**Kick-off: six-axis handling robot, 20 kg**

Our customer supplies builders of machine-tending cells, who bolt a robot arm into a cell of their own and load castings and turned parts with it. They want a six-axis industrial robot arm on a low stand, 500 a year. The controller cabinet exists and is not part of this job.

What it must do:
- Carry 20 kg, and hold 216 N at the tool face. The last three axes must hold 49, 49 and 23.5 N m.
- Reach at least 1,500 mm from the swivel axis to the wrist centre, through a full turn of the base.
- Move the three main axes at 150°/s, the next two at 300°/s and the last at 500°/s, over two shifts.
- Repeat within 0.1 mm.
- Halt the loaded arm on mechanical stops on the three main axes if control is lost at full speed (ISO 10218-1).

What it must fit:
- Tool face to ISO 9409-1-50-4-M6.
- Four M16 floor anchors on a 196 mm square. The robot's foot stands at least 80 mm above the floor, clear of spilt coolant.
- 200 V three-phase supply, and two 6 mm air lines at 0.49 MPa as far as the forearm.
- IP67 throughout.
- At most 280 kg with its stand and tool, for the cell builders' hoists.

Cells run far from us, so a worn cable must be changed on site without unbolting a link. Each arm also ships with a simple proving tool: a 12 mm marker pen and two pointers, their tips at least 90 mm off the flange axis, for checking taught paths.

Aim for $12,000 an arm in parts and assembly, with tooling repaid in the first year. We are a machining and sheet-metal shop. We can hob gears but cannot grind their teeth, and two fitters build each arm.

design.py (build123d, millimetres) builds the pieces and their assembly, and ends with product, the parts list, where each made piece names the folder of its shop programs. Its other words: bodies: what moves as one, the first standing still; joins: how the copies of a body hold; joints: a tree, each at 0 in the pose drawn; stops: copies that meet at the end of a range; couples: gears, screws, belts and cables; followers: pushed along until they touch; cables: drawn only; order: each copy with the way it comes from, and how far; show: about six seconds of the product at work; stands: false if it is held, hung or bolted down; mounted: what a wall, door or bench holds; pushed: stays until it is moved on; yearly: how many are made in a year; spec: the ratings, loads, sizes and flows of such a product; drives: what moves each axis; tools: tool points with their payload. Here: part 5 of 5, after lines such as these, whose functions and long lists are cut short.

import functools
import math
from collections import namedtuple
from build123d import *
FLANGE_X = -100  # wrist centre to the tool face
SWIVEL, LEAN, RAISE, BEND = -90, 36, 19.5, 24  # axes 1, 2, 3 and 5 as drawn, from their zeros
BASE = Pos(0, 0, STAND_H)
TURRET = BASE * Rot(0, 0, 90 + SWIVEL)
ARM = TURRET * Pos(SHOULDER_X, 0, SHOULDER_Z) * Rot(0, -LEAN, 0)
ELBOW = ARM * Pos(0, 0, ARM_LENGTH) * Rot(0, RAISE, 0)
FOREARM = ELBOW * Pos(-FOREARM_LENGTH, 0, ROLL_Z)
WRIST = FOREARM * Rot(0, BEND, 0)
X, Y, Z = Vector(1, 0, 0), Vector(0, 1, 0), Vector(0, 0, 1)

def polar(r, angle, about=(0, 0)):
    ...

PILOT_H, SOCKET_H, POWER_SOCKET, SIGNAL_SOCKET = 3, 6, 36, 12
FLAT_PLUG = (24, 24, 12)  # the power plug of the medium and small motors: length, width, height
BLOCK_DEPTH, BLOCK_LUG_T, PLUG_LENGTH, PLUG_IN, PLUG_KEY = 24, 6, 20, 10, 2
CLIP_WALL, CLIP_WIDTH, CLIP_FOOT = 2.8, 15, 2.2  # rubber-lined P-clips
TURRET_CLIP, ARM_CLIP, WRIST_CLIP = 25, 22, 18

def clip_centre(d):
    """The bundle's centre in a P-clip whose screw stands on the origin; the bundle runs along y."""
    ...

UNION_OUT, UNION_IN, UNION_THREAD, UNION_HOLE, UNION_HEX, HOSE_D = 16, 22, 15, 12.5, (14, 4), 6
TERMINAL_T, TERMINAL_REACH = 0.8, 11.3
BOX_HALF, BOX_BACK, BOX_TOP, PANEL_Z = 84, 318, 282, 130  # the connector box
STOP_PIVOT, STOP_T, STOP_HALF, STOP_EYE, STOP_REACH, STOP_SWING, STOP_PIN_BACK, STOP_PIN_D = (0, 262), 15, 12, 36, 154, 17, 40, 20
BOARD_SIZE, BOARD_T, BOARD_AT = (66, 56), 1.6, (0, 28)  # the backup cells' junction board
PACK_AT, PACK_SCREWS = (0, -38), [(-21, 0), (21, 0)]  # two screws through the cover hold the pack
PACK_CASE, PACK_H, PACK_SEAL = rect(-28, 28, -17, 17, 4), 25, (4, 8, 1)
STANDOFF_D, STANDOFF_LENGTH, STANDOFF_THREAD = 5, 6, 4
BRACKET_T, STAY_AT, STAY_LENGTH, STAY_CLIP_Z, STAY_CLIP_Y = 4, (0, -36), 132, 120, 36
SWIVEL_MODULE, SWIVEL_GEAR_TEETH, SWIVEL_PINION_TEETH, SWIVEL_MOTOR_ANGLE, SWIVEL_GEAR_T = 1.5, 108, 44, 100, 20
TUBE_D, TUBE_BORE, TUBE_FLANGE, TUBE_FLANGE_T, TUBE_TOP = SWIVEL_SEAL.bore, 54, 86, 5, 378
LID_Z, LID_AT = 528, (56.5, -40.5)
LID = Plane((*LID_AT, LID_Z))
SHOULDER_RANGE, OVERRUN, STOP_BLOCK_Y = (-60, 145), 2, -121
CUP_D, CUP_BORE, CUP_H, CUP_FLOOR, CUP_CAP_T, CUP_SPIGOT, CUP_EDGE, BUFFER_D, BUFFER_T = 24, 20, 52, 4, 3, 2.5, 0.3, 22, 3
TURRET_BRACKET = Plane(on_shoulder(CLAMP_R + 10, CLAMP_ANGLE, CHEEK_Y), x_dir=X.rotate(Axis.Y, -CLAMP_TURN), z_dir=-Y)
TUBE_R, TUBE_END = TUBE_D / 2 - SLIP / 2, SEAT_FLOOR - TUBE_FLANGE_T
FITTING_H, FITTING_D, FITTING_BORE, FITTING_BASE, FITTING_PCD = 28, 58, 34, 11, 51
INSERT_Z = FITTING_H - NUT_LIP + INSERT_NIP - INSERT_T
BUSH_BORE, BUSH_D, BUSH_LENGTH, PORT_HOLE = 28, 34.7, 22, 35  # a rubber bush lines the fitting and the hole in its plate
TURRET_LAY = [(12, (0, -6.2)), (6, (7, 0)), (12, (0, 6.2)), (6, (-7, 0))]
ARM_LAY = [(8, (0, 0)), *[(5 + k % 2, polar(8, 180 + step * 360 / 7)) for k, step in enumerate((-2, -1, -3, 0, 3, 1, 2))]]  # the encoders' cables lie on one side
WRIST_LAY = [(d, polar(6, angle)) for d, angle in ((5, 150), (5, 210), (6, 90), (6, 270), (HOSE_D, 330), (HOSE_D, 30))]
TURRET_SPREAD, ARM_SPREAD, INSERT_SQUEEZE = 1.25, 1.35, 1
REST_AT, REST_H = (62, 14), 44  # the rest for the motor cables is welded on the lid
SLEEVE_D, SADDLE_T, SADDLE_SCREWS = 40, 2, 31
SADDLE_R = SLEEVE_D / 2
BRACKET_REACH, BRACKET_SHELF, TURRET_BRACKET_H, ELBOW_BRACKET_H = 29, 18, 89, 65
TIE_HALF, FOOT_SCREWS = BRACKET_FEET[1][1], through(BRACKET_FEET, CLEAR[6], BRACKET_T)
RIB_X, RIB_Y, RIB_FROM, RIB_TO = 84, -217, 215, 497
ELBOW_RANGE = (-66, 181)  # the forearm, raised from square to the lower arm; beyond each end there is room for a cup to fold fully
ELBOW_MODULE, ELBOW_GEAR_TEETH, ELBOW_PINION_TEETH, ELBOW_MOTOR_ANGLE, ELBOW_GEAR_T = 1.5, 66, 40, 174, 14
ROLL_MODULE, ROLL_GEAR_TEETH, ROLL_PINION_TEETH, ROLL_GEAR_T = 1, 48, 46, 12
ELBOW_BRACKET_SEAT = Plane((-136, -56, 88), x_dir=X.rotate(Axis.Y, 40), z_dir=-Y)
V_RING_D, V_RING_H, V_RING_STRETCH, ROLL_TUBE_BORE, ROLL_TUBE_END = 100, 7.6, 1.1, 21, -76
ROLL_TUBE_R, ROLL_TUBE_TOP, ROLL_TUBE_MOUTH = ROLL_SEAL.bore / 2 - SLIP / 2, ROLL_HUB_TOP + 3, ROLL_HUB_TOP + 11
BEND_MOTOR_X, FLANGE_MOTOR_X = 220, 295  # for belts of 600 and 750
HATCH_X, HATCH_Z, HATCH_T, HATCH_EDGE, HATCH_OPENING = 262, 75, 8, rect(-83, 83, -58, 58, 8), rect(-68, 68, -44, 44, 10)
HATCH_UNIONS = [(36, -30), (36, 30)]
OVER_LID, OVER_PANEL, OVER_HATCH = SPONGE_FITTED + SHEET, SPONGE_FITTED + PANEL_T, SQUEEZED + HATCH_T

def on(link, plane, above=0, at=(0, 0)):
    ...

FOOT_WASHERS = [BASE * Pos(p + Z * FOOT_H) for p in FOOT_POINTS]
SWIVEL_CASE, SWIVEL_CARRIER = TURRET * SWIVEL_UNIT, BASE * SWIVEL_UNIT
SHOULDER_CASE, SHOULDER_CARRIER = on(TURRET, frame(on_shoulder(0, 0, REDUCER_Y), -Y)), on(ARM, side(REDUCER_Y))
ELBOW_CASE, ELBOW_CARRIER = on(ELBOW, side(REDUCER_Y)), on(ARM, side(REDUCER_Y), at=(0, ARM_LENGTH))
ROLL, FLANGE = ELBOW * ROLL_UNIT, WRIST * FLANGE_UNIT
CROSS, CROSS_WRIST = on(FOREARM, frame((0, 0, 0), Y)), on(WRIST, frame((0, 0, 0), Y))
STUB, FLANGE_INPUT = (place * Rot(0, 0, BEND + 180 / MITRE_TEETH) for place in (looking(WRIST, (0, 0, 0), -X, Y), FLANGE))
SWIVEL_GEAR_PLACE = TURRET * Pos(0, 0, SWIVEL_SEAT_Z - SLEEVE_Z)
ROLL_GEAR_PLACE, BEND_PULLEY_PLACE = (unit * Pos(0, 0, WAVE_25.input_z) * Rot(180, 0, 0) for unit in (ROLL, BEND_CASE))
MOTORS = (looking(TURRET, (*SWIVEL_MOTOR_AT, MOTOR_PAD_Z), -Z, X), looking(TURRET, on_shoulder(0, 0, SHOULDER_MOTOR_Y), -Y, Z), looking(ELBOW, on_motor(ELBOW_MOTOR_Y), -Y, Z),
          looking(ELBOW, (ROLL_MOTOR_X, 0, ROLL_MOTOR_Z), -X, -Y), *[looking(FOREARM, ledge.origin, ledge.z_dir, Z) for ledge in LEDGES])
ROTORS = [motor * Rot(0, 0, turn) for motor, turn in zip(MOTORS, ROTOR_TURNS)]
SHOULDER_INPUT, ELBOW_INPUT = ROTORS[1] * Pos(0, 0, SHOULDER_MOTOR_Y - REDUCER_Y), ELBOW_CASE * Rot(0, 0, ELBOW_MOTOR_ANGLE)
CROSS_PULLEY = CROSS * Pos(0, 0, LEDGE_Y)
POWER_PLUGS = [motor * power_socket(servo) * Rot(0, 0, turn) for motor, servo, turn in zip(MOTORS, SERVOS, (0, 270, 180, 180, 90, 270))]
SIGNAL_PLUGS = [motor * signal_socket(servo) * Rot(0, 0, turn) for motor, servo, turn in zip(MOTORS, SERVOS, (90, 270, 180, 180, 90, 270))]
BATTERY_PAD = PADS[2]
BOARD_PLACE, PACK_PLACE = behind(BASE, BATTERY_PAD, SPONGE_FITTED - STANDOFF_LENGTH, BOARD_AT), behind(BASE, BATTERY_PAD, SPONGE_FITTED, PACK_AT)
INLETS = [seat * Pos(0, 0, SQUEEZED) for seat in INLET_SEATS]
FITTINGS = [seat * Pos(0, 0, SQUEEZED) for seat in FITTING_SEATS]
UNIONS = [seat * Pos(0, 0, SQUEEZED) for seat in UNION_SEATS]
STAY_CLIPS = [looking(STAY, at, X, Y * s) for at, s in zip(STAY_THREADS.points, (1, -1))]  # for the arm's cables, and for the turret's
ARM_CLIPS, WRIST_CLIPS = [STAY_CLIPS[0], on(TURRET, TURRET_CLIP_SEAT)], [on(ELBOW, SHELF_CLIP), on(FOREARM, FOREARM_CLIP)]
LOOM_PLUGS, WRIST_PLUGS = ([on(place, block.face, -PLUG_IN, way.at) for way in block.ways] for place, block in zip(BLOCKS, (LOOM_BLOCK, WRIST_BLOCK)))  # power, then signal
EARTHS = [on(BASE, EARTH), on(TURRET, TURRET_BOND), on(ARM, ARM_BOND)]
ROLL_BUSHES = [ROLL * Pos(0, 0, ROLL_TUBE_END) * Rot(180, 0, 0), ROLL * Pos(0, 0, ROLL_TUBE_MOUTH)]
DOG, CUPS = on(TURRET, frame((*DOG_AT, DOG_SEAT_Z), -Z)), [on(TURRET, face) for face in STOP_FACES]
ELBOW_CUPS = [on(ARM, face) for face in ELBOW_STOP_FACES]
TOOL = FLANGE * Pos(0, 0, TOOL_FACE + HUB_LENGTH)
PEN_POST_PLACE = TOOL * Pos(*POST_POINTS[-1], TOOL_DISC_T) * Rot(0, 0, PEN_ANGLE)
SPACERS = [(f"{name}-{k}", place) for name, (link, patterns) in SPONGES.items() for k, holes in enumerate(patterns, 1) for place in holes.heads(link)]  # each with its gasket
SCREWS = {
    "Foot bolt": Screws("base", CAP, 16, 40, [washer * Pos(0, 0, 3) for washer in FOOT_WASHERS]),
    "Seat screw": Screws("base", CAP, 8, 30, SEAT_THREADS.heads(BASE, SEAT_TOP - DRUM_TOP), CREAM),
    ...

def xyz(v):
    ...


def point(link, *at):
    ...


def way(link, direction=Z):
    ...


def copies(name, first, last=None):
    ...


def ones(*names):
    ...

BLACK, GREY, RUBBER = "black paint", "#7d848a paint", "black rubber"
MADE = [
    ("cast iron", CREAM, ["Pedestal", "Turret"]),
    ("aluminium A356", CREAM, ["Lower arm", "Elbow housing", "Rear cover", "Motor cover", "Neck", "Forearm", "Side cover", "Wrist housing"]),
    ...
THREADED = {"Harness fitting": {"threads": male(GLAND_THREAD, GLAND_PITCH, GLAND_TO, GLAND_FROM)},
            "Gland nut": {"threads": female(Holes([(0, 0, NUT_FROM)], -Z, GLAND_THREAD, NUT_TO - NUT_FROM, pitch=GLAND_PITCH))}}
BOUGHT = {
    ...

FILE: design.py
    **{name: {"bought": standard} for name, standard in {
        "Shaft bearing inner ring": "BEARING 6002", "Shaft bearing outer ring": "BEARING 6002", "Foot washer": "ISO7089 M16", "Saddle nut": "ISO4032 M5", "Earth washer": "DIN137 M5",
        "Tool dowel": "ISO2338 6x12", "Foot dowel": "ISO2338 10x20", "Pen screw": "ISO4026 M5x8"}.items()},
    **{name: {"bought": f"{s.standard} M{s.d}x{s.length}", "finish": s.finish} for name, s in SCREWS.items()}}

MOTOR_NAMES = (("Large", 1), ("Large", 2), ("Medium", 1), ("Small", 1), ("Small", 2), ("Small", 3))
POWER_PLUG_NAMES = copies("Large power plug", 1, 2) + copies("Small power plug", 1, 4)


def motor(axis, *parts):
    size, number = MOTOR_NAMES[axis - 1]
    return [f"{size} motor {part}-{number}" for part in parts or ("stator", "rotor", "brake", "encoder", "seal")]


def plugs(axis):
    return [POWER_PLUG_NAMES[axis - 1], f"Encoder plug-{axis}"]


def fixed(*axes):
    return [copy for axis in axes for copy in motor(axis, "stator", "brake", "encoder", "seal") + plugs(axis)]


def air(first):
    return [copy for name in ("Union seal", "Air union", "Union nut") for copy in copies(name, first, first + 1)]


INSERT_NAMES = ones("Arm insert", "Turret insert", "Arm insert-2")
CUP_NAMES = copies("Crush cup", 1, 2) + copies("Elbow crush cup", 1, 2)
BODIES = {
    "base": ones("Stand foot", "Stand post", "Stand plate", "Pedestal"),
    "swing stop": ones("Swing stop"),
    "turret": [*ones("Turret", "Swivel case", "Swivel O-ring", "Swivel seal", "Stop dog", "Lid gasket", "Turret lid", "Cable rest", "Side plate", "Rear plate", "Shoulder bracket", "Shoulder case", "Shoulder O-ring"),
               *ones("Dog sleeve", "Saddle-3", "Medium clip-2", "Earth terminal-2", "Earth washer-2", "Loom socket", "Loom plug", "Loom signal plug"), *copies("Gland nut", 1, 2),
               *fixed(1, 2), *copies("Crush cup", 1, 2), *copies("Cup cap", 1, 2), *copies("Buffer", 1, 2),
               *copies("Grease plug", 2, 3), *copies("Port gasket", 1, 2), *copies("Fitting gasket", 1, 2), *copies("Cable bush", 1, 2), *copies("Harness fitting", 1, 2), *INSERT_NAMES[:2], *air(3)],
    "swivel input": ones("Swivel input sleeve", "Swivel gear"),
    "rotor 1": ones(*motor(1, "rotor"), "Swivel pinion", "Large end washer"),
    "rotor 2": ones(*motor(2, "rotor"), "Shoulder input gear"),
    "lower arm": [*ones("Lower arm", "Shoulder carrier", "Elbow carrier", "Shoulder ring", "Elbow ring", "Shoulder disc", "Elbow disc", "Harness cover"),
                  *copies("Hub O-ring", 2, 3), *copies("Saddle", 1, 2), *copies("Saddle nut", 1, 4), *copies("Grease plug", 4, 5), *copies("Dowel", 2, 3), "Earth terminal-3", "Earth washer-3",
                  *copies("Elbow crush cup", 1, 2), *copies("Cup cap", 3, 4), *copies("Buffer", 3, 4)],
    "elbow": [*ones("Elbow housing", "Elbow case", "Elbow O-ring", "Motor cover", "Rear cover", "Elbow gasket", "Elbow plate", "Elbow bracket", "Wave housing", "Roll seal", "Fitting gasket-3", "Cable bush-3", "Harness fitting-3", "Arm insert-2"),
              *ones("Motor gasket", "Rear gasket", "Gland nut-3", "Roll spacer", "Roll bearing outer ring", "Retainer shim", "Roll retainer", "Loom shelf", "Small clip"),
              *ones("Wrist socket", "Wrist plug", "Wrist signal plug"), *copies("Grease plug", 6, 10), *fixed(3, 4), *air(5)],
    "elbow input": ones("Elbow input shaft", "Elbow gear"),
    "rotor 3": ones(*motor(3, "rotor"), "Elbow pinion", "Medium end washer"),
    "roll input": ones("Wave generator", "Roll gear"),
    "rotor 4": ones(*motor(4, "rotor"), "Roll pinion", "Small end washer"),
    "forearm": [*ones("Forearm", "Wave output", "Roll flange", "V-ring", "Roll tube", "Neck", "Top hatch", "Bottom hatch", "Wave housing-2", "Bend belt", "Flange belt", "Cheek ring", "Cheek bearing outer ring"),
                *fixed(5, 6), *copies("Side cover", 1, 2), *copies("Side gasket", 1, 2), *copies("Hatch gasket", 1, 2), *copies("Motor plate", 1, 2), *ones("Cheek seal", "Neck O-ring", "Forearm O-ring"), *air(7),
                *ones("Roll hub", "Roll bearing inner ring", "Small clip-2"), *copies("Roll edge bush", 1, 2), *copies("Dowel", 4, 5)],
    "bend input": ones("Wave generator-2", "Bend pulley"),
    "rotor 5": ones(*motor(5, "rotor"), "Drive pulley", "Small end washer-2"),
    "rotor 6": ones(*motor(6, "rotor"), "Drive pulley-2", "Small end washer-3"),
    "wrist": [*ones("Wrist housing", "Wave output-2", "Trunnion", "Cheek bearing inner ring", "Flange wave housing", "Shaft seal"), *copies("Shaft bearing outer ring", 1, 2), *copies("Grease plug", 11, 12)],
    "cross shaft": [*ones("Cross shaft", "Key", "Mitre gear", "Mitre pin", "Drive pulley-3", "Belt guide", "Shaft shim", "Bearing spacer"), *copies("Shaft bearing inner ring", 1, 2)],
    "flange input": ones("Flange wave generator", "Mitre stub", "Stub shim", "Mitre gear-2", "Mitre pin-2"),
    "flange": ones("Tool flange", "Flange wave output", *copies("Tool dowel", 1, 3), "Tool hub", "Tool disc", "Pointer-1", "Pointer-2", "Pen post", "Pen", "Pen screw")}
for screw_name, screw_set in SCREWS.items():
    BODIES[screw_set.body] += copies(screw_name, 1, len(screw_set.places))
SPACER_SEATS = [(f"Gasket spacer-{k}", gasket) for k, (gasket, _) in enumerate(SPACERS, 1)]
for members in BODIES.values():
    members += [spacer for spacer, gasket in SPACER_SEATS if gasket in members]

WELDED = [("Stand foot", "Stand post"), ("Stand plate", "Stand post"), ("Cable rest", "Turret lid"), ("Cable stay", "Connector panel")]
PRESSED = [*[(plugs(axis)[k], motor(axis, part)[0]) for axis in range(1, 7) for k, part in enumerate(("stator", "encoder"))],
           *[(copy, f"Harness fitting-{k}") for k in (1, 2, 3) for copy in (f"Cable bush-{k}", INSERT_NAMES[k - 1])], ("Swivel seal", "Turret"), ("Roll seal", "Elbow housing"), ("Cheek seal", "Cheek ring"), ("V-ring", "Roll flange"),
           *[(f"Shaft bearing {ring} ring-{k}", seat) for k in (1, 2) for ring, seat in (("inner", "Cross shaft"), ("outer", "Trunnion"))],
           ("Cheek bearing inner ring", "Trunnion"), ("Cheek bearing outer ring", "Cheek ring"), ("Key", "Cross shaft"), ("Mitre pin-1", "Cross shaft"), ("Mitre pin-2", "Mitre stub"),
           ("Roll bearing inner ring", "Roll hub"), ("Shaft seal", "Trunnion"), ("Dog sleeve", "Stop dog"), *[(f"{loom} {plug}", f"{loom} socket") for loom in ("Loom", "Wrist") for plug in ("plug", "signal plug")],
           *[(f"{name} edge bush-{k}", f"{name} tube") for name in ("Swivel", "Roll") for k in (1, 2)], ("Foot dowel-1", "Stand plate"), ("Diamond pin", "Stand plate"), ("Foot dowel-2", "Pedestal"), *SPACER_SEATS,
           *zip(copies("Dowel", 1, 5), ("Swivel seat", "Lower arm", "Lower arm", "Roll flange", "Forearm")), *zip(copies("Tool dowel", 1, 3), ("Tool flange", "Tool hub", "Tool hub"))]


def hinge(name, parent, child, place, axis=Z, travel=None):
    return {"name": name, "type": "hinge", "on": parent, "moves": child, "at": xyz(place.position), "axis": way(place, axis), **({"range": list(travel)} if travel else {})}


def follows(follower, drive, between, **how):
    return {"follows": follower, "drive": drive, "between": ones(*between), **how}


JOINTS = [
    hinge("axis 1", "base", "turret", TURRET, Z, (-180 - SWIVEL, 180 - SWIVEL)),
    hinge("axis 2", "turret", "lower arm", ARM, Y, (LEAN - SHOULDER_RANGE[1], LEAN - SHOULDER_RANGE[0])),
    hinge("axis 3", "lower arm", "elbow", ELBOW, Y, [end - RAISE for end in ELBOW_RANGE]),
    hinge("axis 4", "elbow", "forearm", ROLL, Z, (-180, 180)),
    hinge("axis 5", "forearm", "wrist", WRIST, Y, (-139 - BEND, 139 - BEND)),
    hinge("axis 6", "wrist", "flange", FLANGE, Z, (-360, 360)),
    hinge("swing stop", "base", "swing stop", BASE * Pos(*STOP_PIVOT, BOX_TOP), Z, (-STOP_SWING, STOP_SWING)),
    hinge("swivel input", "turret", "swivel input", SWIVEL_GEAR_PLACE), hinge("elbow input", "elbow", "elbow input", ELBOW_INPUT),
    hinge("roll input", "elbow", "roll input", ROLL), hinge("bend input", "forearm", "bend input", BEND_PULLEY_PLACE),
    hinge("flange input", "wrist", "flange input", FLANGE), hinge("cross shaft", "wrist", "cross shaft", CROSS_PULLEY),
    *[hinge(f"rotor {k + 1}", parent, f"rotor {k + 1}", ROTORS[k]) for k, parent in enumerate(("turret", "turret", "elbow", "elbow", "forearm", "forearm"))]]
COUPLES = [
    follows("swivel input", "axis 1", ("Swivel input sleeve", "Swivel carrier"), ratio=60, unit=True),
    follows("rotor 1", "swivel input", ("Swivel pinion", "Swivel gear"), ratio=SWIVEL_GEAR_TEETH / SWIVEL_PINION_TEETH),
    follows("rotor 2", "axis 2", ("Shoulder input gear", "Shoulder carrier"), ratio=-141, unit=True),
    follows("elbow input", "axis 3", ("Elbow input shaft", "Elbow carrier"), ratio=101, unit=True),
    follows("rotor 3", "elbow input", ("Elbow pinion", "Elbow gear"), ratio=-ELBOW_GEAR_TEETH / ELBOW_PINION_TEETH),
    follows("roll input", "axis 4", ("Wave generator", "Wave output"), ratio=-80, unit=True),
    follows("rotor 4", "roll input", ("Roll pinion", "Roll gear"), ratio=-ROLL_GEAR_TEETH / ROLL_PINION_TEETH),
    follows("bend input", "axis 5", ("Wave generator-2", "Wave output-2"), ratio=80, unit=True),
    follows("rotor 5", "bend input", ("Drive pulley", "Bend pulley"), belt="Bend belt-1"),
    follows("flange input", "axis 6", ("Flange wave generator", "Flange wave output"), ratio=-50, unit=True),
    follows("cross shaft", "flange input", ("Mitre gear-1", "Mitre gear-2"), ratio=-1),
    follows("rotor 6", "cross shaft", ("Drive pulley-2", "Drive pulley-3"), belt="Flange belt-1")]
# Rated and peak torque at the joint, the lesser of what the motor gives through its gearing (80% efficient, a strain wave 65%) and what the reducer bears, and speed.
# At full speed the motors turn at 4170, 4000, 4720, 5010, 4800 and 5000 rpm, with 151 V of back-EMF at most.
# The peak of axis 2 is for stopping (2700 Nm of tilt on reducer 1); in its work at full reach the controller keeps it under 1550 Nm, for that reducer's 1764.
# The controller counts axis 3 from the level, so that its rated travel is that of the elbow and of axis 2 together. As the lower arm leans forward, its
# safety-rated interference limit (ISO 10218-1, 5.12) opens the elbow, which keeps wrist and tool off turret and pedestal
LEVEL_RANGE = (-163, 241)
INTERFERENCE = [(20, ELBOW_RANGE[0]), (90, -34), (SHOULDER_RANGE[1], SHOULDER_RANGE[1] + LEVEL_RANGE[0])]  # lean of axis 2, least angle of axis 3; straight between them
DRIVE_EXTRAS = {3: {"range_from_level": list(LEVEL_RANGE), "interference_limit": [{"axis 2": LEAN - lean, "least": least - RAISE} for lean, least in INTERFERENCE]}, 6: {"with": "axis 5"}}
RATINGS = ((490, 1225, 170), (1000, 2500, 170), (412, 1030, 170), (63, 137, 360), (63, 137, 360), (25, 56, 600))

# Supply, from the controller, whose drivers, contactors and stop buttons are in a cabinet of their own:
#   power inlet    200 V AC, three phases and earth for each motor: 17 A (40 A peak) for 1 and 2 and 6 A (18 A) for 3, on the 40 A poles; 2.6 A (8 A) for 4 to 6;
#                  24 V DC for the brakes: 0.9 A for 1 and 2, 0.6 A for 3, 0.4 A for 4 to 6. The stop circuit cuts both, and the springs apply the brakes.
#   signal inlet   5 V DC, 0.15 A and a serial pair for each encoder.
#   battery pack   3.6 V, 0.3 mA: through the battery board's fuse and diode to the signal inlet, where a pair joins each encoder's cable. It is changed with the controller on.
#   earth          from the power inlet to a screw in the pedestal, through each motor's cable to the link that carries it, and by a lead from the turret to the lower arm.
# Each motor has a power cable, which also carries its brake's pair, and an encoder cable, from the inlets to its two plugs. They are made up and tested as three looms:
#   base loom      with the rear plate: from the inlets' modules, which pass the swivel tube, to motors 1 and 2 and to a socket block in the junction box.
#   arm loom       with the side plate and the elbow plate: from two plugs in the junction box to motors 3 and 4 and to a socket block in the elbow. It wears, and is changed whole.
#   wrist loom     from two plugs, which pass the roll tube before the hoses do, to motors 5 and 6.
# Base and wrist loom are torsion cable for 360 degrees a metre each way. Axis 1 twists 660 mm between its clips, with the loop that hangs in the pedestal,
# and axis 4 twists 575 mm: 275 and 315 degrees a metre. Half a turn of cable lies behind each loom's plugs, so that they can be drawn and lifted.
# Two air hoses for 0.49 MPa run from the connector panel to the top hatch.
LINKS = {"base": BASE, "turret": TURRET, "lower arm": ARM, "elbow": ELBOW, "forearm": FOREARM}
Station = namedtuple("Station", "body at heading spread")


def station(body, at, heading, place=None, spread=1):
    place = place or LINKS[body]
    return Station(body, (place * Pos(at)).position, Vector(way(place, Vector(heading))).normalized(), spread)


def strand(route, across, u=0, v=0):
    """One cable of a bundle that follows a route, at (u, v) in its section; u starts along across."""
    laid, across = [], Vector(across)
    for body, at, heading, spread in route:
        if laid and (normal := laid[-1].heading.cross(heading)).length > 1e-6:
            across = across.rotate(Axis((0, 0, 0), normal), laid[-1].heading.get_angle(heading))
        laid.append(Station(body, at + (across * u + heading.cross(across) * v) * spread, heading, 1))
    return laid


def cable(d, finish, *stations):
    return {"d": d, "finish": finish, "through": [[body, xyz(at), xyz(heading)] for body, at, heading, _ in stations]}


def half_turn(a, b, room=math.inf):
    """The crown of the bow between two stations that run opposite ways; it is flattened to the room ahead of them."""
    chord = b.at - a.at
    across = chord - a.heading * chord.dot(a.heading)
    return Station(a.body, a.at + chord / 2 + a.heading * min(across.length / 2, room), across.normalized(), 1)


def hanging(x):
    """From a clip on the stay, round the foot of the pedestal."""
    return [station("base", (x, 116, 62), (0, -1, -0.9)), station("base", (x, 16, 26), -Y), station("base", (x, -54, 96), Z)]


def rise(x, y):
    """Up the tube of axis 1."""
    return [station("base", (x, y, TUBE_END - 6), Z), station("turret", (x, y, TUBE_TOP + 4), Z)]


def clipped(body, place, d, sense):
    return [station(body, clip_centre(d) + Y * (s * sense * CLIP_WIDTH / 2), Y * sense, place) for s in (-1, 1)]


def shelf(body, seat, x, height, heading):
    return station(body, (x, 0, height + SADDLE_R), heading, on(LINKS[body], seat))


def tie(body, seat, x, height):
    place, r = on(LINKS[body], seat) * Pos(x, 0, height), SADDLE_R + 1.5
    return cable(3, "black plastic", *[station(body, (0, y, z), (0, dy, dz), place) for y, z, dy, dz in (
        (-TIE_HALF, -BRACKET_T - 1, 0, 1), (-TIE_HALF - 2, 2, -0.7, 1), (-r, SADDLE_R, 0, 1), (0, SADDLE_R + r, 1, 0), (r, SADDLE_R, 0, -1), (TIE_HALF + 2, 2, -0.7, -1), (TIE_HALF, -BRACKET_T - 1, 0, -1))])


def end_tie(end, sense):
    """Round the sleeve, near one of its ends."""
    place = Plane(end.at + end.heading * (4 * sense), z_dir=end.heading).location
    return cable(3, "black plastic", *[station(end.body, polar(SADDLE_R + 1, angle), polar(1, angle + 90), place) for angle in range(0, 361, 90)])


def rest_tie():
    """Round the cables of motors 1 and 2, and the rest that they lie on."""
    place = on(TURRET, LID, OVER_LID + REST_H, REST_AT)
    return cable(3, "black plastic", *[station("turret", (-12, y, z), (0, dy, dz), place) for y, z, dy, dz in (
        (0, -6, -1, 0), (-15, -6, -1, 0), (-17, 1, 0.6, 1), (10, 25, 1, 0), (24, 11, 0, -1), (16, -6, -1, -0.3), (0, -6, -1, 0))])


def union(number, body, outside, sense):
    return station(body, Z * (UNION_OUT - 4 if outside else 4 - UNION_IN), Z * sense, UNIONS[number - 1])


def gland(number, body, sense):
    return [station(body, Z * z, Z * sense, FITTINGS[number - 1], TURRET_SPREAD if number == 2 else ARM_SPREAD) for z in (0, FITTING_H)[::sense]]


# The harness bows out from the elbow disc. That is its slack for the pose in which the upper saddle, axis 3 and the elbow's tie stand in line
SLEEVE_Y = RIB_Y + SADDLE_R
SLEEVE = [station("turret", (66, -176, 412), (-0.25, -0.4, -0.9)), station("turret", (10, -196, 356), (-1, -0.15, 0)), shelf("turret", TURRET_BRACKET, BRACKET_SHELF, TURRET_BRACKET_H, -X),
          station("turret", (-112, -226, 500), (-0.3, 0, 1)), station("lower arm", (12, -226, 90), (-0.1, 0.05, 1)), *[station("lower arm", (0, SLEEVE_Y, z), Z) for z in (RIB_FROM + 25, RIB_TO - 25)],
          station("lower arm", (10, -224, 640), (0, -0.33, 1)), station("elbow", (-10, -252, -10), (-0.62, 0.08, 0.75)), station("elbow", (-74, -213, 52), (-0.7, 0.8, 0.5)),
          shelf("elbow", ELBOW_BRACKET_SEAT, -BRACKET_SHELF, ELBOW_BRACKET_H, (-1, 0, -0.25)), station("elbow", (-177, -148, 166), (-0.1, 0.15, 1))]
TURRET_ROUTE = [*clipped("base", STAY_CLIPS[1], TURRET_CLIP, -1), *hanging(-14), *rise(-4, -12), station("turret", (58, -42, 448), (1, -0.15, 0)), station("turret", (112, -44, 448), X),
                *gland(2, "turret", 1), station("turret", (230, -32, 512), Z),
                station("turret", (162, -24, 588), (-1, 0.1, 0)), station("turret", (104, -16, 588), (-1, 0.25, 0))]
BASE_ROUTE = [*clipped("base", ARM_CLIPS[0], ARM_CLIP, 1), *hanging(16), *rise(12, 5), *clipped("turret", ARM_CLIPS[1], ARM_CLIP, -1)]
ARM_ROUTE = [*[station("turret", (70, -76, z), -Z) for z in (482, 467)], station("turret", Z * (INSERT_Z - BUSH_LENGTH), Z, FITTINGS[0], ARM_SPREAD), *gland(1, "turret", 1),
             *SLEEVE, *gland(3, "elbow", -1), station("elbow", (-146, -51, 196), X)]
ROLL_ROUTE = [*clipped("elbow", WRIST_CLIPS[0], WRIST_CLIP, -1), *[station(body, Z * z, Z, ROLL) for body, z in (("elbow", ROLL_TUBE_END - 4), ("forearm", ROLL_TUBE_MOUTH + 4))],
              station("forearm", (360, 0, -20), (-1, 0, -0.3)), station("forearm", (300, 0, -45), (-1, 0, -0.3)), *clipped("forearm", WRIST_CLIPS[1], WRIST_CLIP, -1)]
LOOM_PINS = [(7, 0), (-8.4, 0), (1, 5), (2.8, 0), (-4, 0), (8.4, 0), (1, -5), (-2.8, 0)]  # where the arm's cables enter their plugs


def inlet(axis, signal):
    return station("base", (49 - 14 * axis, 0, -12), -Z, INLETS[signal])


def at_plug(body, axis, signal):
    """Into the back of a motor's plug."""
    reach, high = (SIGNAL_SOCKET, SIGNAL_SOCKET + 0.4) if signal else (POWER_SOCKET, POWER_SOCKET + 0.4) if axis < 3 else (FLAT_PLUG[0] / 2 + 4, FLAT_PLUG[2])
    return station(body, (reach, 0, high / 2), -X, (POWER_PLUGS, SIGNAL_PLUGS)[signal][axis - 1])


def parted(body, plug, x, y=0):
    """Into the back of a loom's socket, and out of its plug."""
    return [station(body, (x, y, z), Z, plug) for z in (PLUG_IN - BLOCK_DEPTH, PLUG_LENGTH)]


def turret_lead(axis, signal, *rest):
    d, place = TURRET_LAY[2 * axis - 2 + signal]
    return cable(d, RUBBER, inlet(axis, signal), *strand(TURRET_ROUTE, X, *place), *rest, at_plug("turret", axis, signal))


def arm_leads(axis, signal, *rest):
    """From an inlet to the junction box, and from there into the elbow."""
    k = 2 * axis - 6 + signal
    (d, place), (into, out_of) = ARM_LAY[k], parted("turret", LOOM_PLUGS[signal], *LOOM_PINS[k])
    onward = strand(ARM_ROUTE, way(TURRET, X), *place)
    return [cable(d, RUBBER, inlet(axis, signal), *strand(BASE_ROUTE, X, *place), into), cable(d, RUBBER, out_of, half_turn(out_of, onward[0]), *onward, *rest)]


def through_roll(k, start, end):
    """Round in the rear cover, along axis 4, and up round the front of motor 5."""
    laid = strand(ROLL_ROUTE, way(ELBOW), *WRIST_LAY[k][1])
    return [start, half_turn(start, laid[0], 25), *laid, half_turn(laid[-1], end), end]


def wrist_leads(axis, signal, k):
    """Past motor 4 to the elbow's socket block, and on to a motor in the forearm; those of motor 6 pass over motor 5."""
    d, (_, v) = WRIST_LAY[k]
    (into, out_of), plug = parted("elbow", WRIST_PLUGS[signal], -math.copysign(d / 2 + 0.5, v)), at_plug("forearm", axis, signal)
    ends = [plug] if axis == 5 else [plug._replace(at=plug.at - plug.heading * (FLANGE_MOTOR_X - BEND_MOTOR_X)), plug]
    return [*arm_leads(axis, signal, station("elbow", (-84, -56, 151 + 7 * k), (1, 0, -0.45)), into), cable(d, RUBBER, *through_roll(k, out_of, ends[0]), *ends[1:])]


def hoses(k):
    s, lying, (x, y) = 2 * k - 1, polar(14, 150 + 60 * k), HATCH_UNIONS[k]
    return [cable(HOSE_D, AIR, union(1 + k, "base", False, -1), station("base", (-36 * s, 150, 50), (0, -1, 0)), station("base", (-30 * s, 50, 110), (0.1 * s, -0.6, 1)), *rise(-8 - 7 * k, 12 - 5 * k),
                  station("turret", (40, -34, 492 - 8 * k), (1, -0.4, 0)), station("turret", (106 + 8 * k, -58, 480 - 12 * k), (0.3, -0.6, -0.8)), union(3 + k, "turret", False, 1)),
            cable(HOSE_D, AIR, union(3 + k, "turret", True, 1), *strand(SLEEVE, way(TURRET, Y), *lying), union(5 + k, "elbow", True, -1)),
            cable(HOSE_D, AIR, union(5 + k, "elbow", False, -1), station("elbow", (-114, -49, 211 - 37 * k), (1, 0, -0.25 * k)), station("elbow", (-60, -55 - 3 * k, 186 - 12 * k), (1, 0, 0.4 * k - 0.4)),
                  *through_roll(4 + k, station("elbow", (7, -50, 170 - 10 * k), X), station("forearm", (BEND_MOTOR_X - 10, y, 40), X)),
                  station("forearm", (HATCH_X + x - 22, y, 40), X), union(7 + k, "forearm", False, 1))]


def earthed(k, body, sense):
    return station(body, (TERMINAL_REACH - 1, 0, 2), X * sense, EARTHS[k])

def backup_lead(x, finish):
    """From one pole of the pack to its pin on the board."""
    return cable(1.6, finish, *[station("base", at, heading, BOARD_PLACE) for at, heading in (
        ((16 * x, PACK_AT[1] - BOARD_AT[1] + 8, PACK_H - STANDOFF_LENGTH - 1), Z), ((4 * x, -36, 34), Y), ((x, -16, BOARD_T + 6), -Z))])


AIR, EARTH_WIRE = "#2058c8 plastic", "#9ac820 plastic"
CABLES = [
    turret_lead(1, 0, station("turret", (70, 56, 596), (0, 1, 0))),
    turret_lead(2, 0, station("turret", (-30, 42, 626), (-1, 0.4, 0.15))),
    turret_lead(1, 1, station("turret", (48, 50, 590), (-0.4, 1, -0.2))),
    turret_lead(2, 1, station("turret", (-20, 62, 630), (-1, 0.7, 0)), station("turret", (-90, 135, 622), (-1, 0.7, -0.3))),
    *arm_leads(3, 0, station("elbow", (-116, -38, 150), -Z), station("elbow", (-100, -26, 92), (0.6, 0.3, -1)), at_plug("elbow", 3, 0)),
    *arm_leads(3, 1, station("elbow", (-108, -39, 150), -Z), station("elbow", (-84, -26, 100), (1, 0.4, -0.8)), station("elbow", (-61, 20, 68), (0, 1, -0.2)), station("elbow", (-64, 62, 64), (-0.2, 1, -0.1)), at_plug("elbow", 3, 1)),
    *arm_leads(4, 0, at_plug("elbow", 4, 0)),
    *arm_leads(4, 1, station("elbow", (-88, -40, 204), X), at_plug("elbow", 4, 1)),
    *wrist_leads(5, 0, 1), *wrist_leads(5, 1, 2), *wrist_leads(6, 0, 0), *wrist_leads(6, 1, 3),
    *hoses(0), *hoses(1), cable(SLEEVE_D, "aluminium", *SLEEVE), tie("elbow", ELBOW_BRACKET_SEAT, -BRACKET_SHELF, ELBOW_BRACKET_H), end_tie(SLEEVE[0], 1), end_tie(SLEEVE[-1], -1), rest_tie(),
    cable(3.5, EARTH_WIRE, station("base", (-40, -9, -12), -Z, INLETS[0]), station("base", (56, 288, 110), -Z), earthed(0, "base", -1)),
    cable(3.5, EARTH_WIRE, earthed(1, "turret", 1), station("turret", (16, -16, 40), Z, on(TURRET, TURRET_BRACKET)), station("turret", (38, -6, 84), (0.3, 0, 1), on(TURRET, TURRET_BRACKET)),
          *strand(SLEEVE[2:6], way(TURRET, Y), 15), station("lower arm", (8, SLEEVE_Y + 13, 290), Z), earthed(2, "lower arm", -1)),
    backup_lead(-1.25, "red plastic"), backup_lead(1.25, "black plastic"),
    cable(5, "grey plastic", station("base", (0, 14, BOARD_T + 6), Z, BOARD_PLACE), station("base", (58, 70, 136), (-0.2, 1, 0)), station("base", (40, 8, -12), Z, INLETS[1]))]


def put(names, link=BASE, direction=Z, travel=60):
    return {"put": ones(*([names] if isinstance(names, str) else names)), "from": way(link, direction), "travel": travel}


def drive(name, first=1, last=None):
    """Screws go in along their own axes."""
    s = SCREWS[name]
    return put(copies(name, first, last or len(s.places)), s.places[first - 1], Z, s.length + 2)


def carried(names, link, *moves):
    """Brought in by several straight moves, which are listed from its place outward."""
    return {"put": ones(*names), "path": [way(link, move) for move in moves]}


def sidestep(name, places, link, travel):
    """Each copy comes in from the side, away from an axis of the link, and then along its own axis; such a screw takes an angled key."""
    steps = []
    for copy, place in zip(copies(name, 1, len(places)), places):
        x, y, _ = (link.inverse() * place).position
        steps.append({"put": [copy], "path": [way(place, Z * travel), way(link, Vector(x, y).normalized() * 120)]})
    return steps


def group(name, first, steps, link, direction, travel):
    """Built aside on its first piece or unit, then put in."""
    return [{"group": name, "steps": [{"put": ones(*first)}, *steps]}, put("@" + name, link, direction, travel)]


def spaced(gasket, link, direction):
    """A sponge gasket goes on with its spacers in it."""
    return group(gasket.lower(), [gasket], [put([spacer for spacer, seat in SPACER_SEATS if seat == gasket], link, direction, 10)], link, direction, 60)


def plug_in(axis):
    return [put(copy, place, Z, 8) for copy, place in zip(plugs(axis), (POWER_PLUGS[axis - 1], SIGNAL_PLUGS[axis - 1]))]


def keyed(axis, wheel, washer, screw):
    return [put(wheel, MOTORS[axis - 1], Z, 50), put(washer, MOTORS[axis - 1], Z, 20), drive(screw)]


def fitted(k, screw, first):
    steps = [put(copy, FITTINGS[k - 1], Z, 40) for copy in (f"Fitting gasket-{k}", f"Harness fitting-{k}", f"Cable bush-{k}", INSERT_NAMES[k - 1], f"Gland nut-{k}")]
    return [*steps[:2], drive(screw, first, first + 3), *steps[2:]]


def earth_on(k, screw):
    return [put(f"Earth terminal-{k}", EARTHS[k - 1]), put(f"Earth washer-{k}", EARTHS[k - 1]), drive(screw)]


def unions(first):
    return [put(copies(name, first, first + 1), UNIONS[first - 1], direction, 30) for name, direction in (("Union seal", Z), ("Air union", Z), ("Union nut", -Z))]


def buffer_on(k, screw):
    cup = (CUPS + ELBOW_CUPS)[k - 1]
    return [put(CUP_NAMES[k - 1], cup, Z, 20), put(screw, cup, Z, CUP_H + 15), put(f"Cup cap-{k}", cup, Z, 20), put(f"Buffer-{k}", cup, Z, 20)]


def cycloid(joint, input_name, case, extra=()):
    return group(f"{joint.lower()} reducer", (f"{joint} case", f"{joint} carrier", f"{joint} {input_name}"), [put(f"{joint} O-ring", case, -Z, 40), *extra], case, Z, 90)


def wrist_motor(axis, screw):
    k = axis - 4
    steps = [put(f"Motor plate-{k}", MOTORS[axis - 1], Z, 40), drive("Wrist motor screw", 4 * k - 3, 4 * k), *keyed(axis, f"Drive pulley-{k}", f"Small end washer-{k + 1}", screw)]
    return [*group(f"motor {axis}", motor(axis), steps, MOTORS[axis - 1], Z, 160), drive("Motor plate screw", 4 * k - 3, 4 * k), plug_in(axis)[0],
            {"put": plugs(axis)[1:], "path": [way(FOREARM, Z * 8), way(MOTORS[axis - 1], Z * 16), way(FOREARM, Z * 60)]}]


TURRET_STEPS = [
    put("Swivel seal", TURRET, -Z, 90),
    *cycloid("Swivel", "input sleeve", SWIVEL_CASE, [put("Swivel gear", TURRET, Z, 20), drive("Swivel gear screw")]), drive("Swivel case screw"),
    put("Stop dog", DOG), drive("Dog screw"), put("Dog sleeve", DOG), put(copies("Grease plug", 2, 3), TURRET, Y, 20),
    *buffer_on(1, "Buffer screw-1"), *buffer_on(2, "Buffer screw-2"),
    *group("motor 1", motor(1), keyed(1, "Swivel pinion", "Large end washer", "Swivel pinion screw"), TURRET, Z, 300), drive("Large motor screw", 1, 4)]
PEDESTAL_STEPS = [
    put("Seat O-ring"), put("Foot dowel-2"), put("Swivel seat"), drive("Seat screw"), put(copies("Stop pin", 1, 2)), put("Swing stop"), put("Stop pivot"),
    put("Grease plug-1", BASE, -X, 20), put("Dowel-1"), put("Carrier O-ring"), *earth_on(1, "Earth screw"),
    *group("turret", ["Turret"], TURRET_STEPS, BASE, Z, 100), drive("Swivel carrier screw"), put("Hub O-ring-1", BASE, -Z, 260), put("Swivel tube", BASE, -Z, 400), drive("Swivel tube screw"),
    put("Swivel edge bush-1", BASE, -Z, 15), carried(["Swivel edge bush-2"], TURRET, Z * 46, Vector(LID_AT), Z * 130), put("Foot O-ring", BASE, -Z)]
BATTERY = on(BASE, BATTERY_PAD)
BATTERY_STEPS = [put(copies("Standoff", 1, 4), BATTERY, -Z, 15), put("Battery board", BATTERY, -Z), drive("Board screw"), put("Battery pack", BATTERY, -Z), put(copies("Battery screw seal", 1, 2), BATTERY), drive("Battery screw")]
ARM_STEPS = [
    put(copies("Hub O-ring", 2, 3), ARM, Y), put(copies("Dowel", 2, 3), ARM, Y), *earth_on(3, "Arm earth screw"),
    *buffer_on(3, "Elbow buffer screw, thread lock-1"), *buffer_on(4, "Elbow buffer screw, thread lock-2")]
SHOULDER_STEPS = [
    *cycloid("Shoulder", "input gear", SHOULDER_CASE), drive("Shoulder case screw"),
    put(motor(2), TURRET, Y, 260), drive("Large motor screw", 5, 8), drive("Shoulder input screw"),
    *earth_on(2, "Turret earth screw"), put("Shoulder bracket", TURRET, -Y), drive("Shoulder bracket screw"),
    *group("lower arm", ["Lower arm"], ARM_STEPS, ARM, -Y, 120),
    put("Shoulder ring", ARM, -Y), drive("Shoulder arm screw"), put("Grease plug-4", ARM, -Y), put("Shoulder disc", ARM, -Y), drive("Disc screw", 1, 8)]
ELBOW_STEPS = [
    *cycloid("Elbow", "input shaft", ELBOW_CASE, [put("Elbow gear", ELBOW, Y, 20), drive("Elbow gear screw")]), drive("Elbow case screw"),
    *group("motor 3", motor(3), keyed(3, "Elbow pinion", "Medium end washer", "Elbow pinion screw"), ELBOW, Y, 180), drive("Medium motor screw"),
    *group("roll reducer", ("Wave housing-1", "Wave output-1", "Wave generator-1"), [put("Roll gear", ROLL, -Z, 20), drive("Roll gear screw")], ROLL, Z, 90), drive("Roll case screw"),
    put("Roll seal", ROLL, -Z, 170), *group("motor 4", motor(4), keyed(4, "Roll pinion", "Small end washer-1", "Roll pinion screw"), ROLL, -Z, 200), drive("Roll motor screw"),
    put("Roll spacer", ROLL), *group("roll hub", ["Roll hub"], [put(("Roll bearing inner ring", "Roll bearing outer ring"), ROLL)], ROLL, Z, 40), drive("Roll output screw"),
    put("Retainer shim", ROLL), put("Roll retainer", ROLL), drive("Retainer screw"), put("Roll tube", ROLL, Z, 150), drive("Roll tube screw"), *[put(f"Roll edge bush-{k}", place, Z, 15) for k, place in enumerate(ROLL_BUSHES, 1)],
    *group("roll flange", ["Roll flange"], [put("V-ring", ROLL, -Z, 20), put("Dowel-4", ROLL)], ROLL, Z, 40), drive("Roll flange screw"),
    put(copies("Grease plug", 6, 8), ELBOW, Y, 20), put(copies("Grease plug", 9, 10), ELBOW, -Y, 20), drive("Valve seat screw"), put("Elbow bracket", ELBOW, -Y),
    put(copies("Elbow bracket screw", 1, 2), ELBOW, -Y, ELBOW_BRACKET_H + 15)]
SHELF_STEPS = [
    put("Loom shelf", ELBOW, X), drive("Loom shelf screw"), put("Wrist socket", ELBOW, X), drive("Elbow socket screw"),
    put(("Wrist plug", "Wrist signal plug"), ELBOW, X, PLUG_IN + 2), put("Small clip-1", ELBOW, Y, 50), drive("Elbow clip screw")]
PANEL_STEPS = [put("Cable stay", BASE, -Y, 30), put(copies("Inlet gasket", 1, 2), BASE, Y), put(("Power inlet", "Signal inlet"), BASE, Y), drive("Inlet screw"), *unions(1), put(("Large clip", "Medium clip-1")), drive("Stay clip screw")]
TRUNNION_STEPS = [
    put("Shaft seal", CROSS, -Z, 30), *group("cross shaft", ["Cross shaft"], [put("Shaft shim", CROSS, Z, 80), put(("Shaft bearing inner ring-1", "Shaft bearing outer ring-1"), CROSS, Z, 80), put("Mitre gear-1", CROSS, -Z, 30), put("Mitre pin-1", CROSS, X, 30)], CROSS, -Z, 80),
    put("Bearing spacer", CROSS), put(("Shaft bearing inner ring-2", "Shaft bearing outer ring-2"), CROSS), put("Key", CROSS, X, 20)]
CHEEK_STEPS = [put(("Cheek bearing inner ring", "Cheek bearing outer ring"), CROSS, -Z, 30), put("Cheek seal", CROSS, -Z, 20)]
FOREARM_STEPS = [
    put("Dowel-5", FOREARM, X, 30), put("Wrist housing", WRIST, -X, 140), put("Grease plug-11", WRIST, Z, 20), put("Grease plug-12", WRIST, -Z, 20),
    put(("Wave housing-2", "Wave output-2", "Wave generator-2"), FOREARM, -Y, 70), drive("Cheek screw", 1, 12), drive("Bend output screw"),
    *group("flange reducer", ("Flange wave housing", "Flange wave output", "Flange wave generator"),
           [put("Stub shim", FLANGE, -Z, 20), put("Mitre stub", FLANGE, -Z, 20), drive("Mitre stub screw"), put("Mitre gear-2", FLANGE, -Z, 30), put("Mitre pin-2", STUB, X, 40)], FLANGE, Z, 80), drive("Flange case screw"),
    *group("trunnion", ["Trunnion"], TRUNNION_STEPS, CROSS, Z, 90), drive("Trunnion screw"), *group("cheek ring", ["Cheek ring"], CHEEK_STEPS, CROSS, Z, 60), drive("Cheek screw", 13, 18),
    put("Drive pulley-3", CROSS, Z, 40),
    *wrist_motor(5, "Bend motor pulley screw"), *wrist_motor(6, "Flange motor pulley screw"),
    put("Bend belt", FOREARM, -Y, 20), put("Bend pulley", FOREARM, -Y, 20), drive("Bend pulley screw"), put("Flange belt", FOREARM, Y, 20), put("Belt guide", CROSS, Z, 20), drive("Cross shaft screw"),
    put("Side gasket-1", FOREARM, -Y), put("Side cover-1", FOREARM, -Y), drive("Side cover screw", 1, 13), put("Side gasket-2", FOREARM, Y), put("Side cover-2", FOREARM, Y), drive("Side cover screw", 14, 26),
    *group("tool flange", ["Tool flange"], [put("Tool dowel-1", FLANGE)], FLANGE, Z, 60), drive("Flange output screw")]
CLOSING_STEPS = [
    put("Small clip-2", FOREARM, -Z, 40), drive("Forearm clip screw"),
    put("Hatch gasket-1", FOREARM), *group("top hatch", ["Top hatch"], unions(7), FOREARM, Z, 40), drive("Hatch screw", 1, 8), put("Hatch gasket-2", FOREARM, -Z), put("Bottom hatch", FOREARM, -Z), drive("Hatch screw", 9, 16),
    *spaced("Elbow gasket-1", ELBOW, -Y), *group("elbow plate", ["Elbow plate"], [*fitted(3, "Elbow fitting screw", 1), *unions(5)], ELBOW, -Y, 40), drive("Elbow plate screw"),
    carried(plugs(3)[:1], ELBOW, Z * 64, X * 110), plug_in(3)[1], *plug_in(4), *SHELF_STEPS,
    put("Motor gasket", ELBOW, Y, 90), put("Motor cover", ELBOW, Y, 90), drive("Motor cover screw"), put("Rear gasket", ELBOW, X), put("Rear cover", ELBOW, X), drive("Rear cover screw"),
    *group("harness cover", ["Harness cover"], [put(copies("Saddle", 1, 2), ARM, Y), drive("Saddle screw"), put(copies("Saddle nut", 1, 4), ARM, Y, 20)], ARM, -Y, 60), drive("Harness cover screw"),
    put("Saddle-3", TURRET, -Y), drive("Shelf saddle screw"), drive("Lug screw", 1, 2), drive("Lug screw", 3, 4),
    *spaced("Port gasket-2", TURRET, X), *group("rear plate", ["Rear plate"], fitted(2, "Turret fitting screw", 5), TURRET, X, 40), drive("Port screw", 5, 8), *plug_in(1), *plug_in(2),
    carried(["Medium clip-2"], TURRET, Z * 20, Y * -20, Z * 130), drive("Turret clip screw"), carried(["Loom socket"], TURRET, Z * 4, Vector(-8, -8), Z * 90), drive("Turret socket screw"),
    *spaced("Port gasket-1", TURRET, -Y), *group("side plate", ["Side plate"], [*fitted(1, "Turret fitting screw", 1), *unions(3)], TURRET, -Y, 40), drive("Port screw", 1, 4),
    put(("Loom plug", "Loom signal plug"), TURRET, Z, PLUG_IN + 2),
    *spaced("Lid gasket-1", TURRET, Z), *group("turret lid", ["Turret lid"], [put("Cable rest")], TURRET, Z, 60), drive("Lid screw"),
    *spaced("Panel gasket-1", BASE, Y), *group("panel", ["Connector panel"], PANEL_STEPS, BASE, Y, STAY_LENGTH + 20), drive("Panel screw"),
    *spaced("Cover gasket-1", BASE, -Y), put("Pedestal cover-1", BASE, -Y), drive("Cover screw", 1, 6),
    *spaced("Cover gasket-2", BASE, -X), put("Pedestal cover-2", BASE, -X), drive("Cover screw", 7, 12),
    *spaced("Cover gasket-3", BATTERY, Z), *group("battery cover", ["Battery cover"], BATTERY_STEPS, BATTERY, Z, 60), drive("Cover screw", 13, 18)]
TOOL_STEPS = [put(("Pointer-1", "Pointer-2", "Pen post"), TOOL), drive("Post screw"), put("Pen", PEN_POST_PLACE, X, 50), put("Pen screw", TOOL, Z, 15)]
# Faces without a gasket or O-ring of their own (motor flanges, strain wave units, roll tube, the roll hub's rim, retainer and shim, trunnion, bearing spacer, cheek ring) are closed on liquid gasket.
# The dowels of tool flange and tool hub are pressed in on the bench, so that the wrist's bearings don't take the press.
# Each loom comes in with its plates or its plugs, and each gear room is filled with its vent open; neither is a step here
ORDER = [
    {"put": ones("Stand foot")}, put("Stand post"), put("Stand plate"), put(("Foot dowel-1", "Diamond pin")), *group("pedestal", ["Pedestal"], PEDESTAL_STEPS, BASE, Z, 60),
    *sidestep("Foot washer", FOOT_WASHERS, BASE, 10), *sidestep("Foot bolt", SCREWS["Foot bolt"].places, BASE, 42), *SHOULDER_STEPS,
    *group("elbow", ["Elbow housing"], ELBOW_STEPS, ELBOW, Y, 60), put("Elbow ring", ARM, -Y), drive("Elbow arm screw"), put("Grease plug-5", ARM, -Y), put("Elbow disc", ARM, -Y), drive("Disc screw", 9, 16),
    put("Neck O-ring", ROLL), put("Neck", ROLL), *sidestep("Neck screw", SCREWS["Neck screw"].places, ROLL, 32), put("Forearm O-ring", ROLL),
    *group("forearm", ["Forearm"], FOREARM_STEPS, ROLL, Z, 40), *sidestep("Forearm screw", SCREWS["Forearm screw"].places, ROLL, 32), *CLOSING_STEPS,
    *group("tool hub", ["Tool hub"], [put(copies("Tool dowel", 2, 3), FLANGE)], FLANGE, Z, 60), *group("tool", ["Tool disc"], TOOL_STEPS, FLANGE, Z, 40), drive("Tool screw")]


def move(seconds, *angles):
    return {"move": {f"axis {k + 1}": angle for k, angle in enumerate(angles)}, "seconds": seconds}


product = {
    "name": "Six-axis industrial robot, 20 kg",
    "yearly": 500,
    "pieces": {**{name: {"folder": name.lower().replace(" ", "_"), "material": material, "finish": finish, **THREADED.get(name, {})} for material, finish, names in MADE for name in names}, **BOUGHT},
    "bodies": BODIES,
    "joins": [*[[*ones(*pair), "weld"] for pair in WELDED], *[[pin, "Pedestal-1", "glue"] for pin in copies("Stop pin", 1, 2)],
              *[[*pair, "glue"] for k, cup in enumerate(CUP_NAMES, 1) for pair in ((f"Cup cap-{k}", cup), (f"Buffer-{k}", f"Cup cap-{k}"))],
              *[[bush, "Battery cover-1", "weld"] for bush in copies("Standoff", 1, 4)], *[[*ones(*pair), "press"] for pair in PRESSED]],
    "joints": JOINTS,
    "stops": [{"joint": "swing stop", "at": s * STOP_SWING, "between": ["Swing stop-1", f"Stop pin-{k}"]} for s, k in ((-1, 1), (1, 2))],
    "couples": COUPLES,
    "followers": [{"joint": "swing stop", "between": ["Swing stop-1", "Dog sleeve-1"], "pushed": True}],
    "drives": [{"joint": f"axis {k}", "by": motor(k, "stator", "rotor"), "rated": rated, "peak": peak, "speed": speed, "brake": True, **DRIVE_EXTRAS.get(k, {})}
               for k, (rated, peak, speed) in enumerate(RATINGS, 1)],
    "tools": [{"on": "Tool flange-1", "at": point(WRIST, FLANGE_X, 0, 0), "payload_kg": 20}],
    "cables": CABLES,
    "order": ORDER,
    "show": [move(1.2, 0, -14, -8, 0, -8, 0), move(1, 25, -10, -16, 0, -4, 0), move(1.6, 100, 40, 10, 95, -90, 180), move(1.2, 60, 10, -25, -90, 30, -190), move(1.2, 0, 0, 0, 0, 0, 0)],
    "stands": False,
    "mounted": ["Stand foot-1"],
    "spec": {"grams": 251000, "ip": 67, "volts": 200, "mates": [["Tool flange-1", "PCD 50"]],
             "loads": [{"on": "Tool flange-1", "newtons": 216, "way": [0, 0, -1]}, *[{"joint": f"axis {k}", "newton_metres": load} for k, load in ((4, 49), (5, 49), (6, 23.5))]]},
}
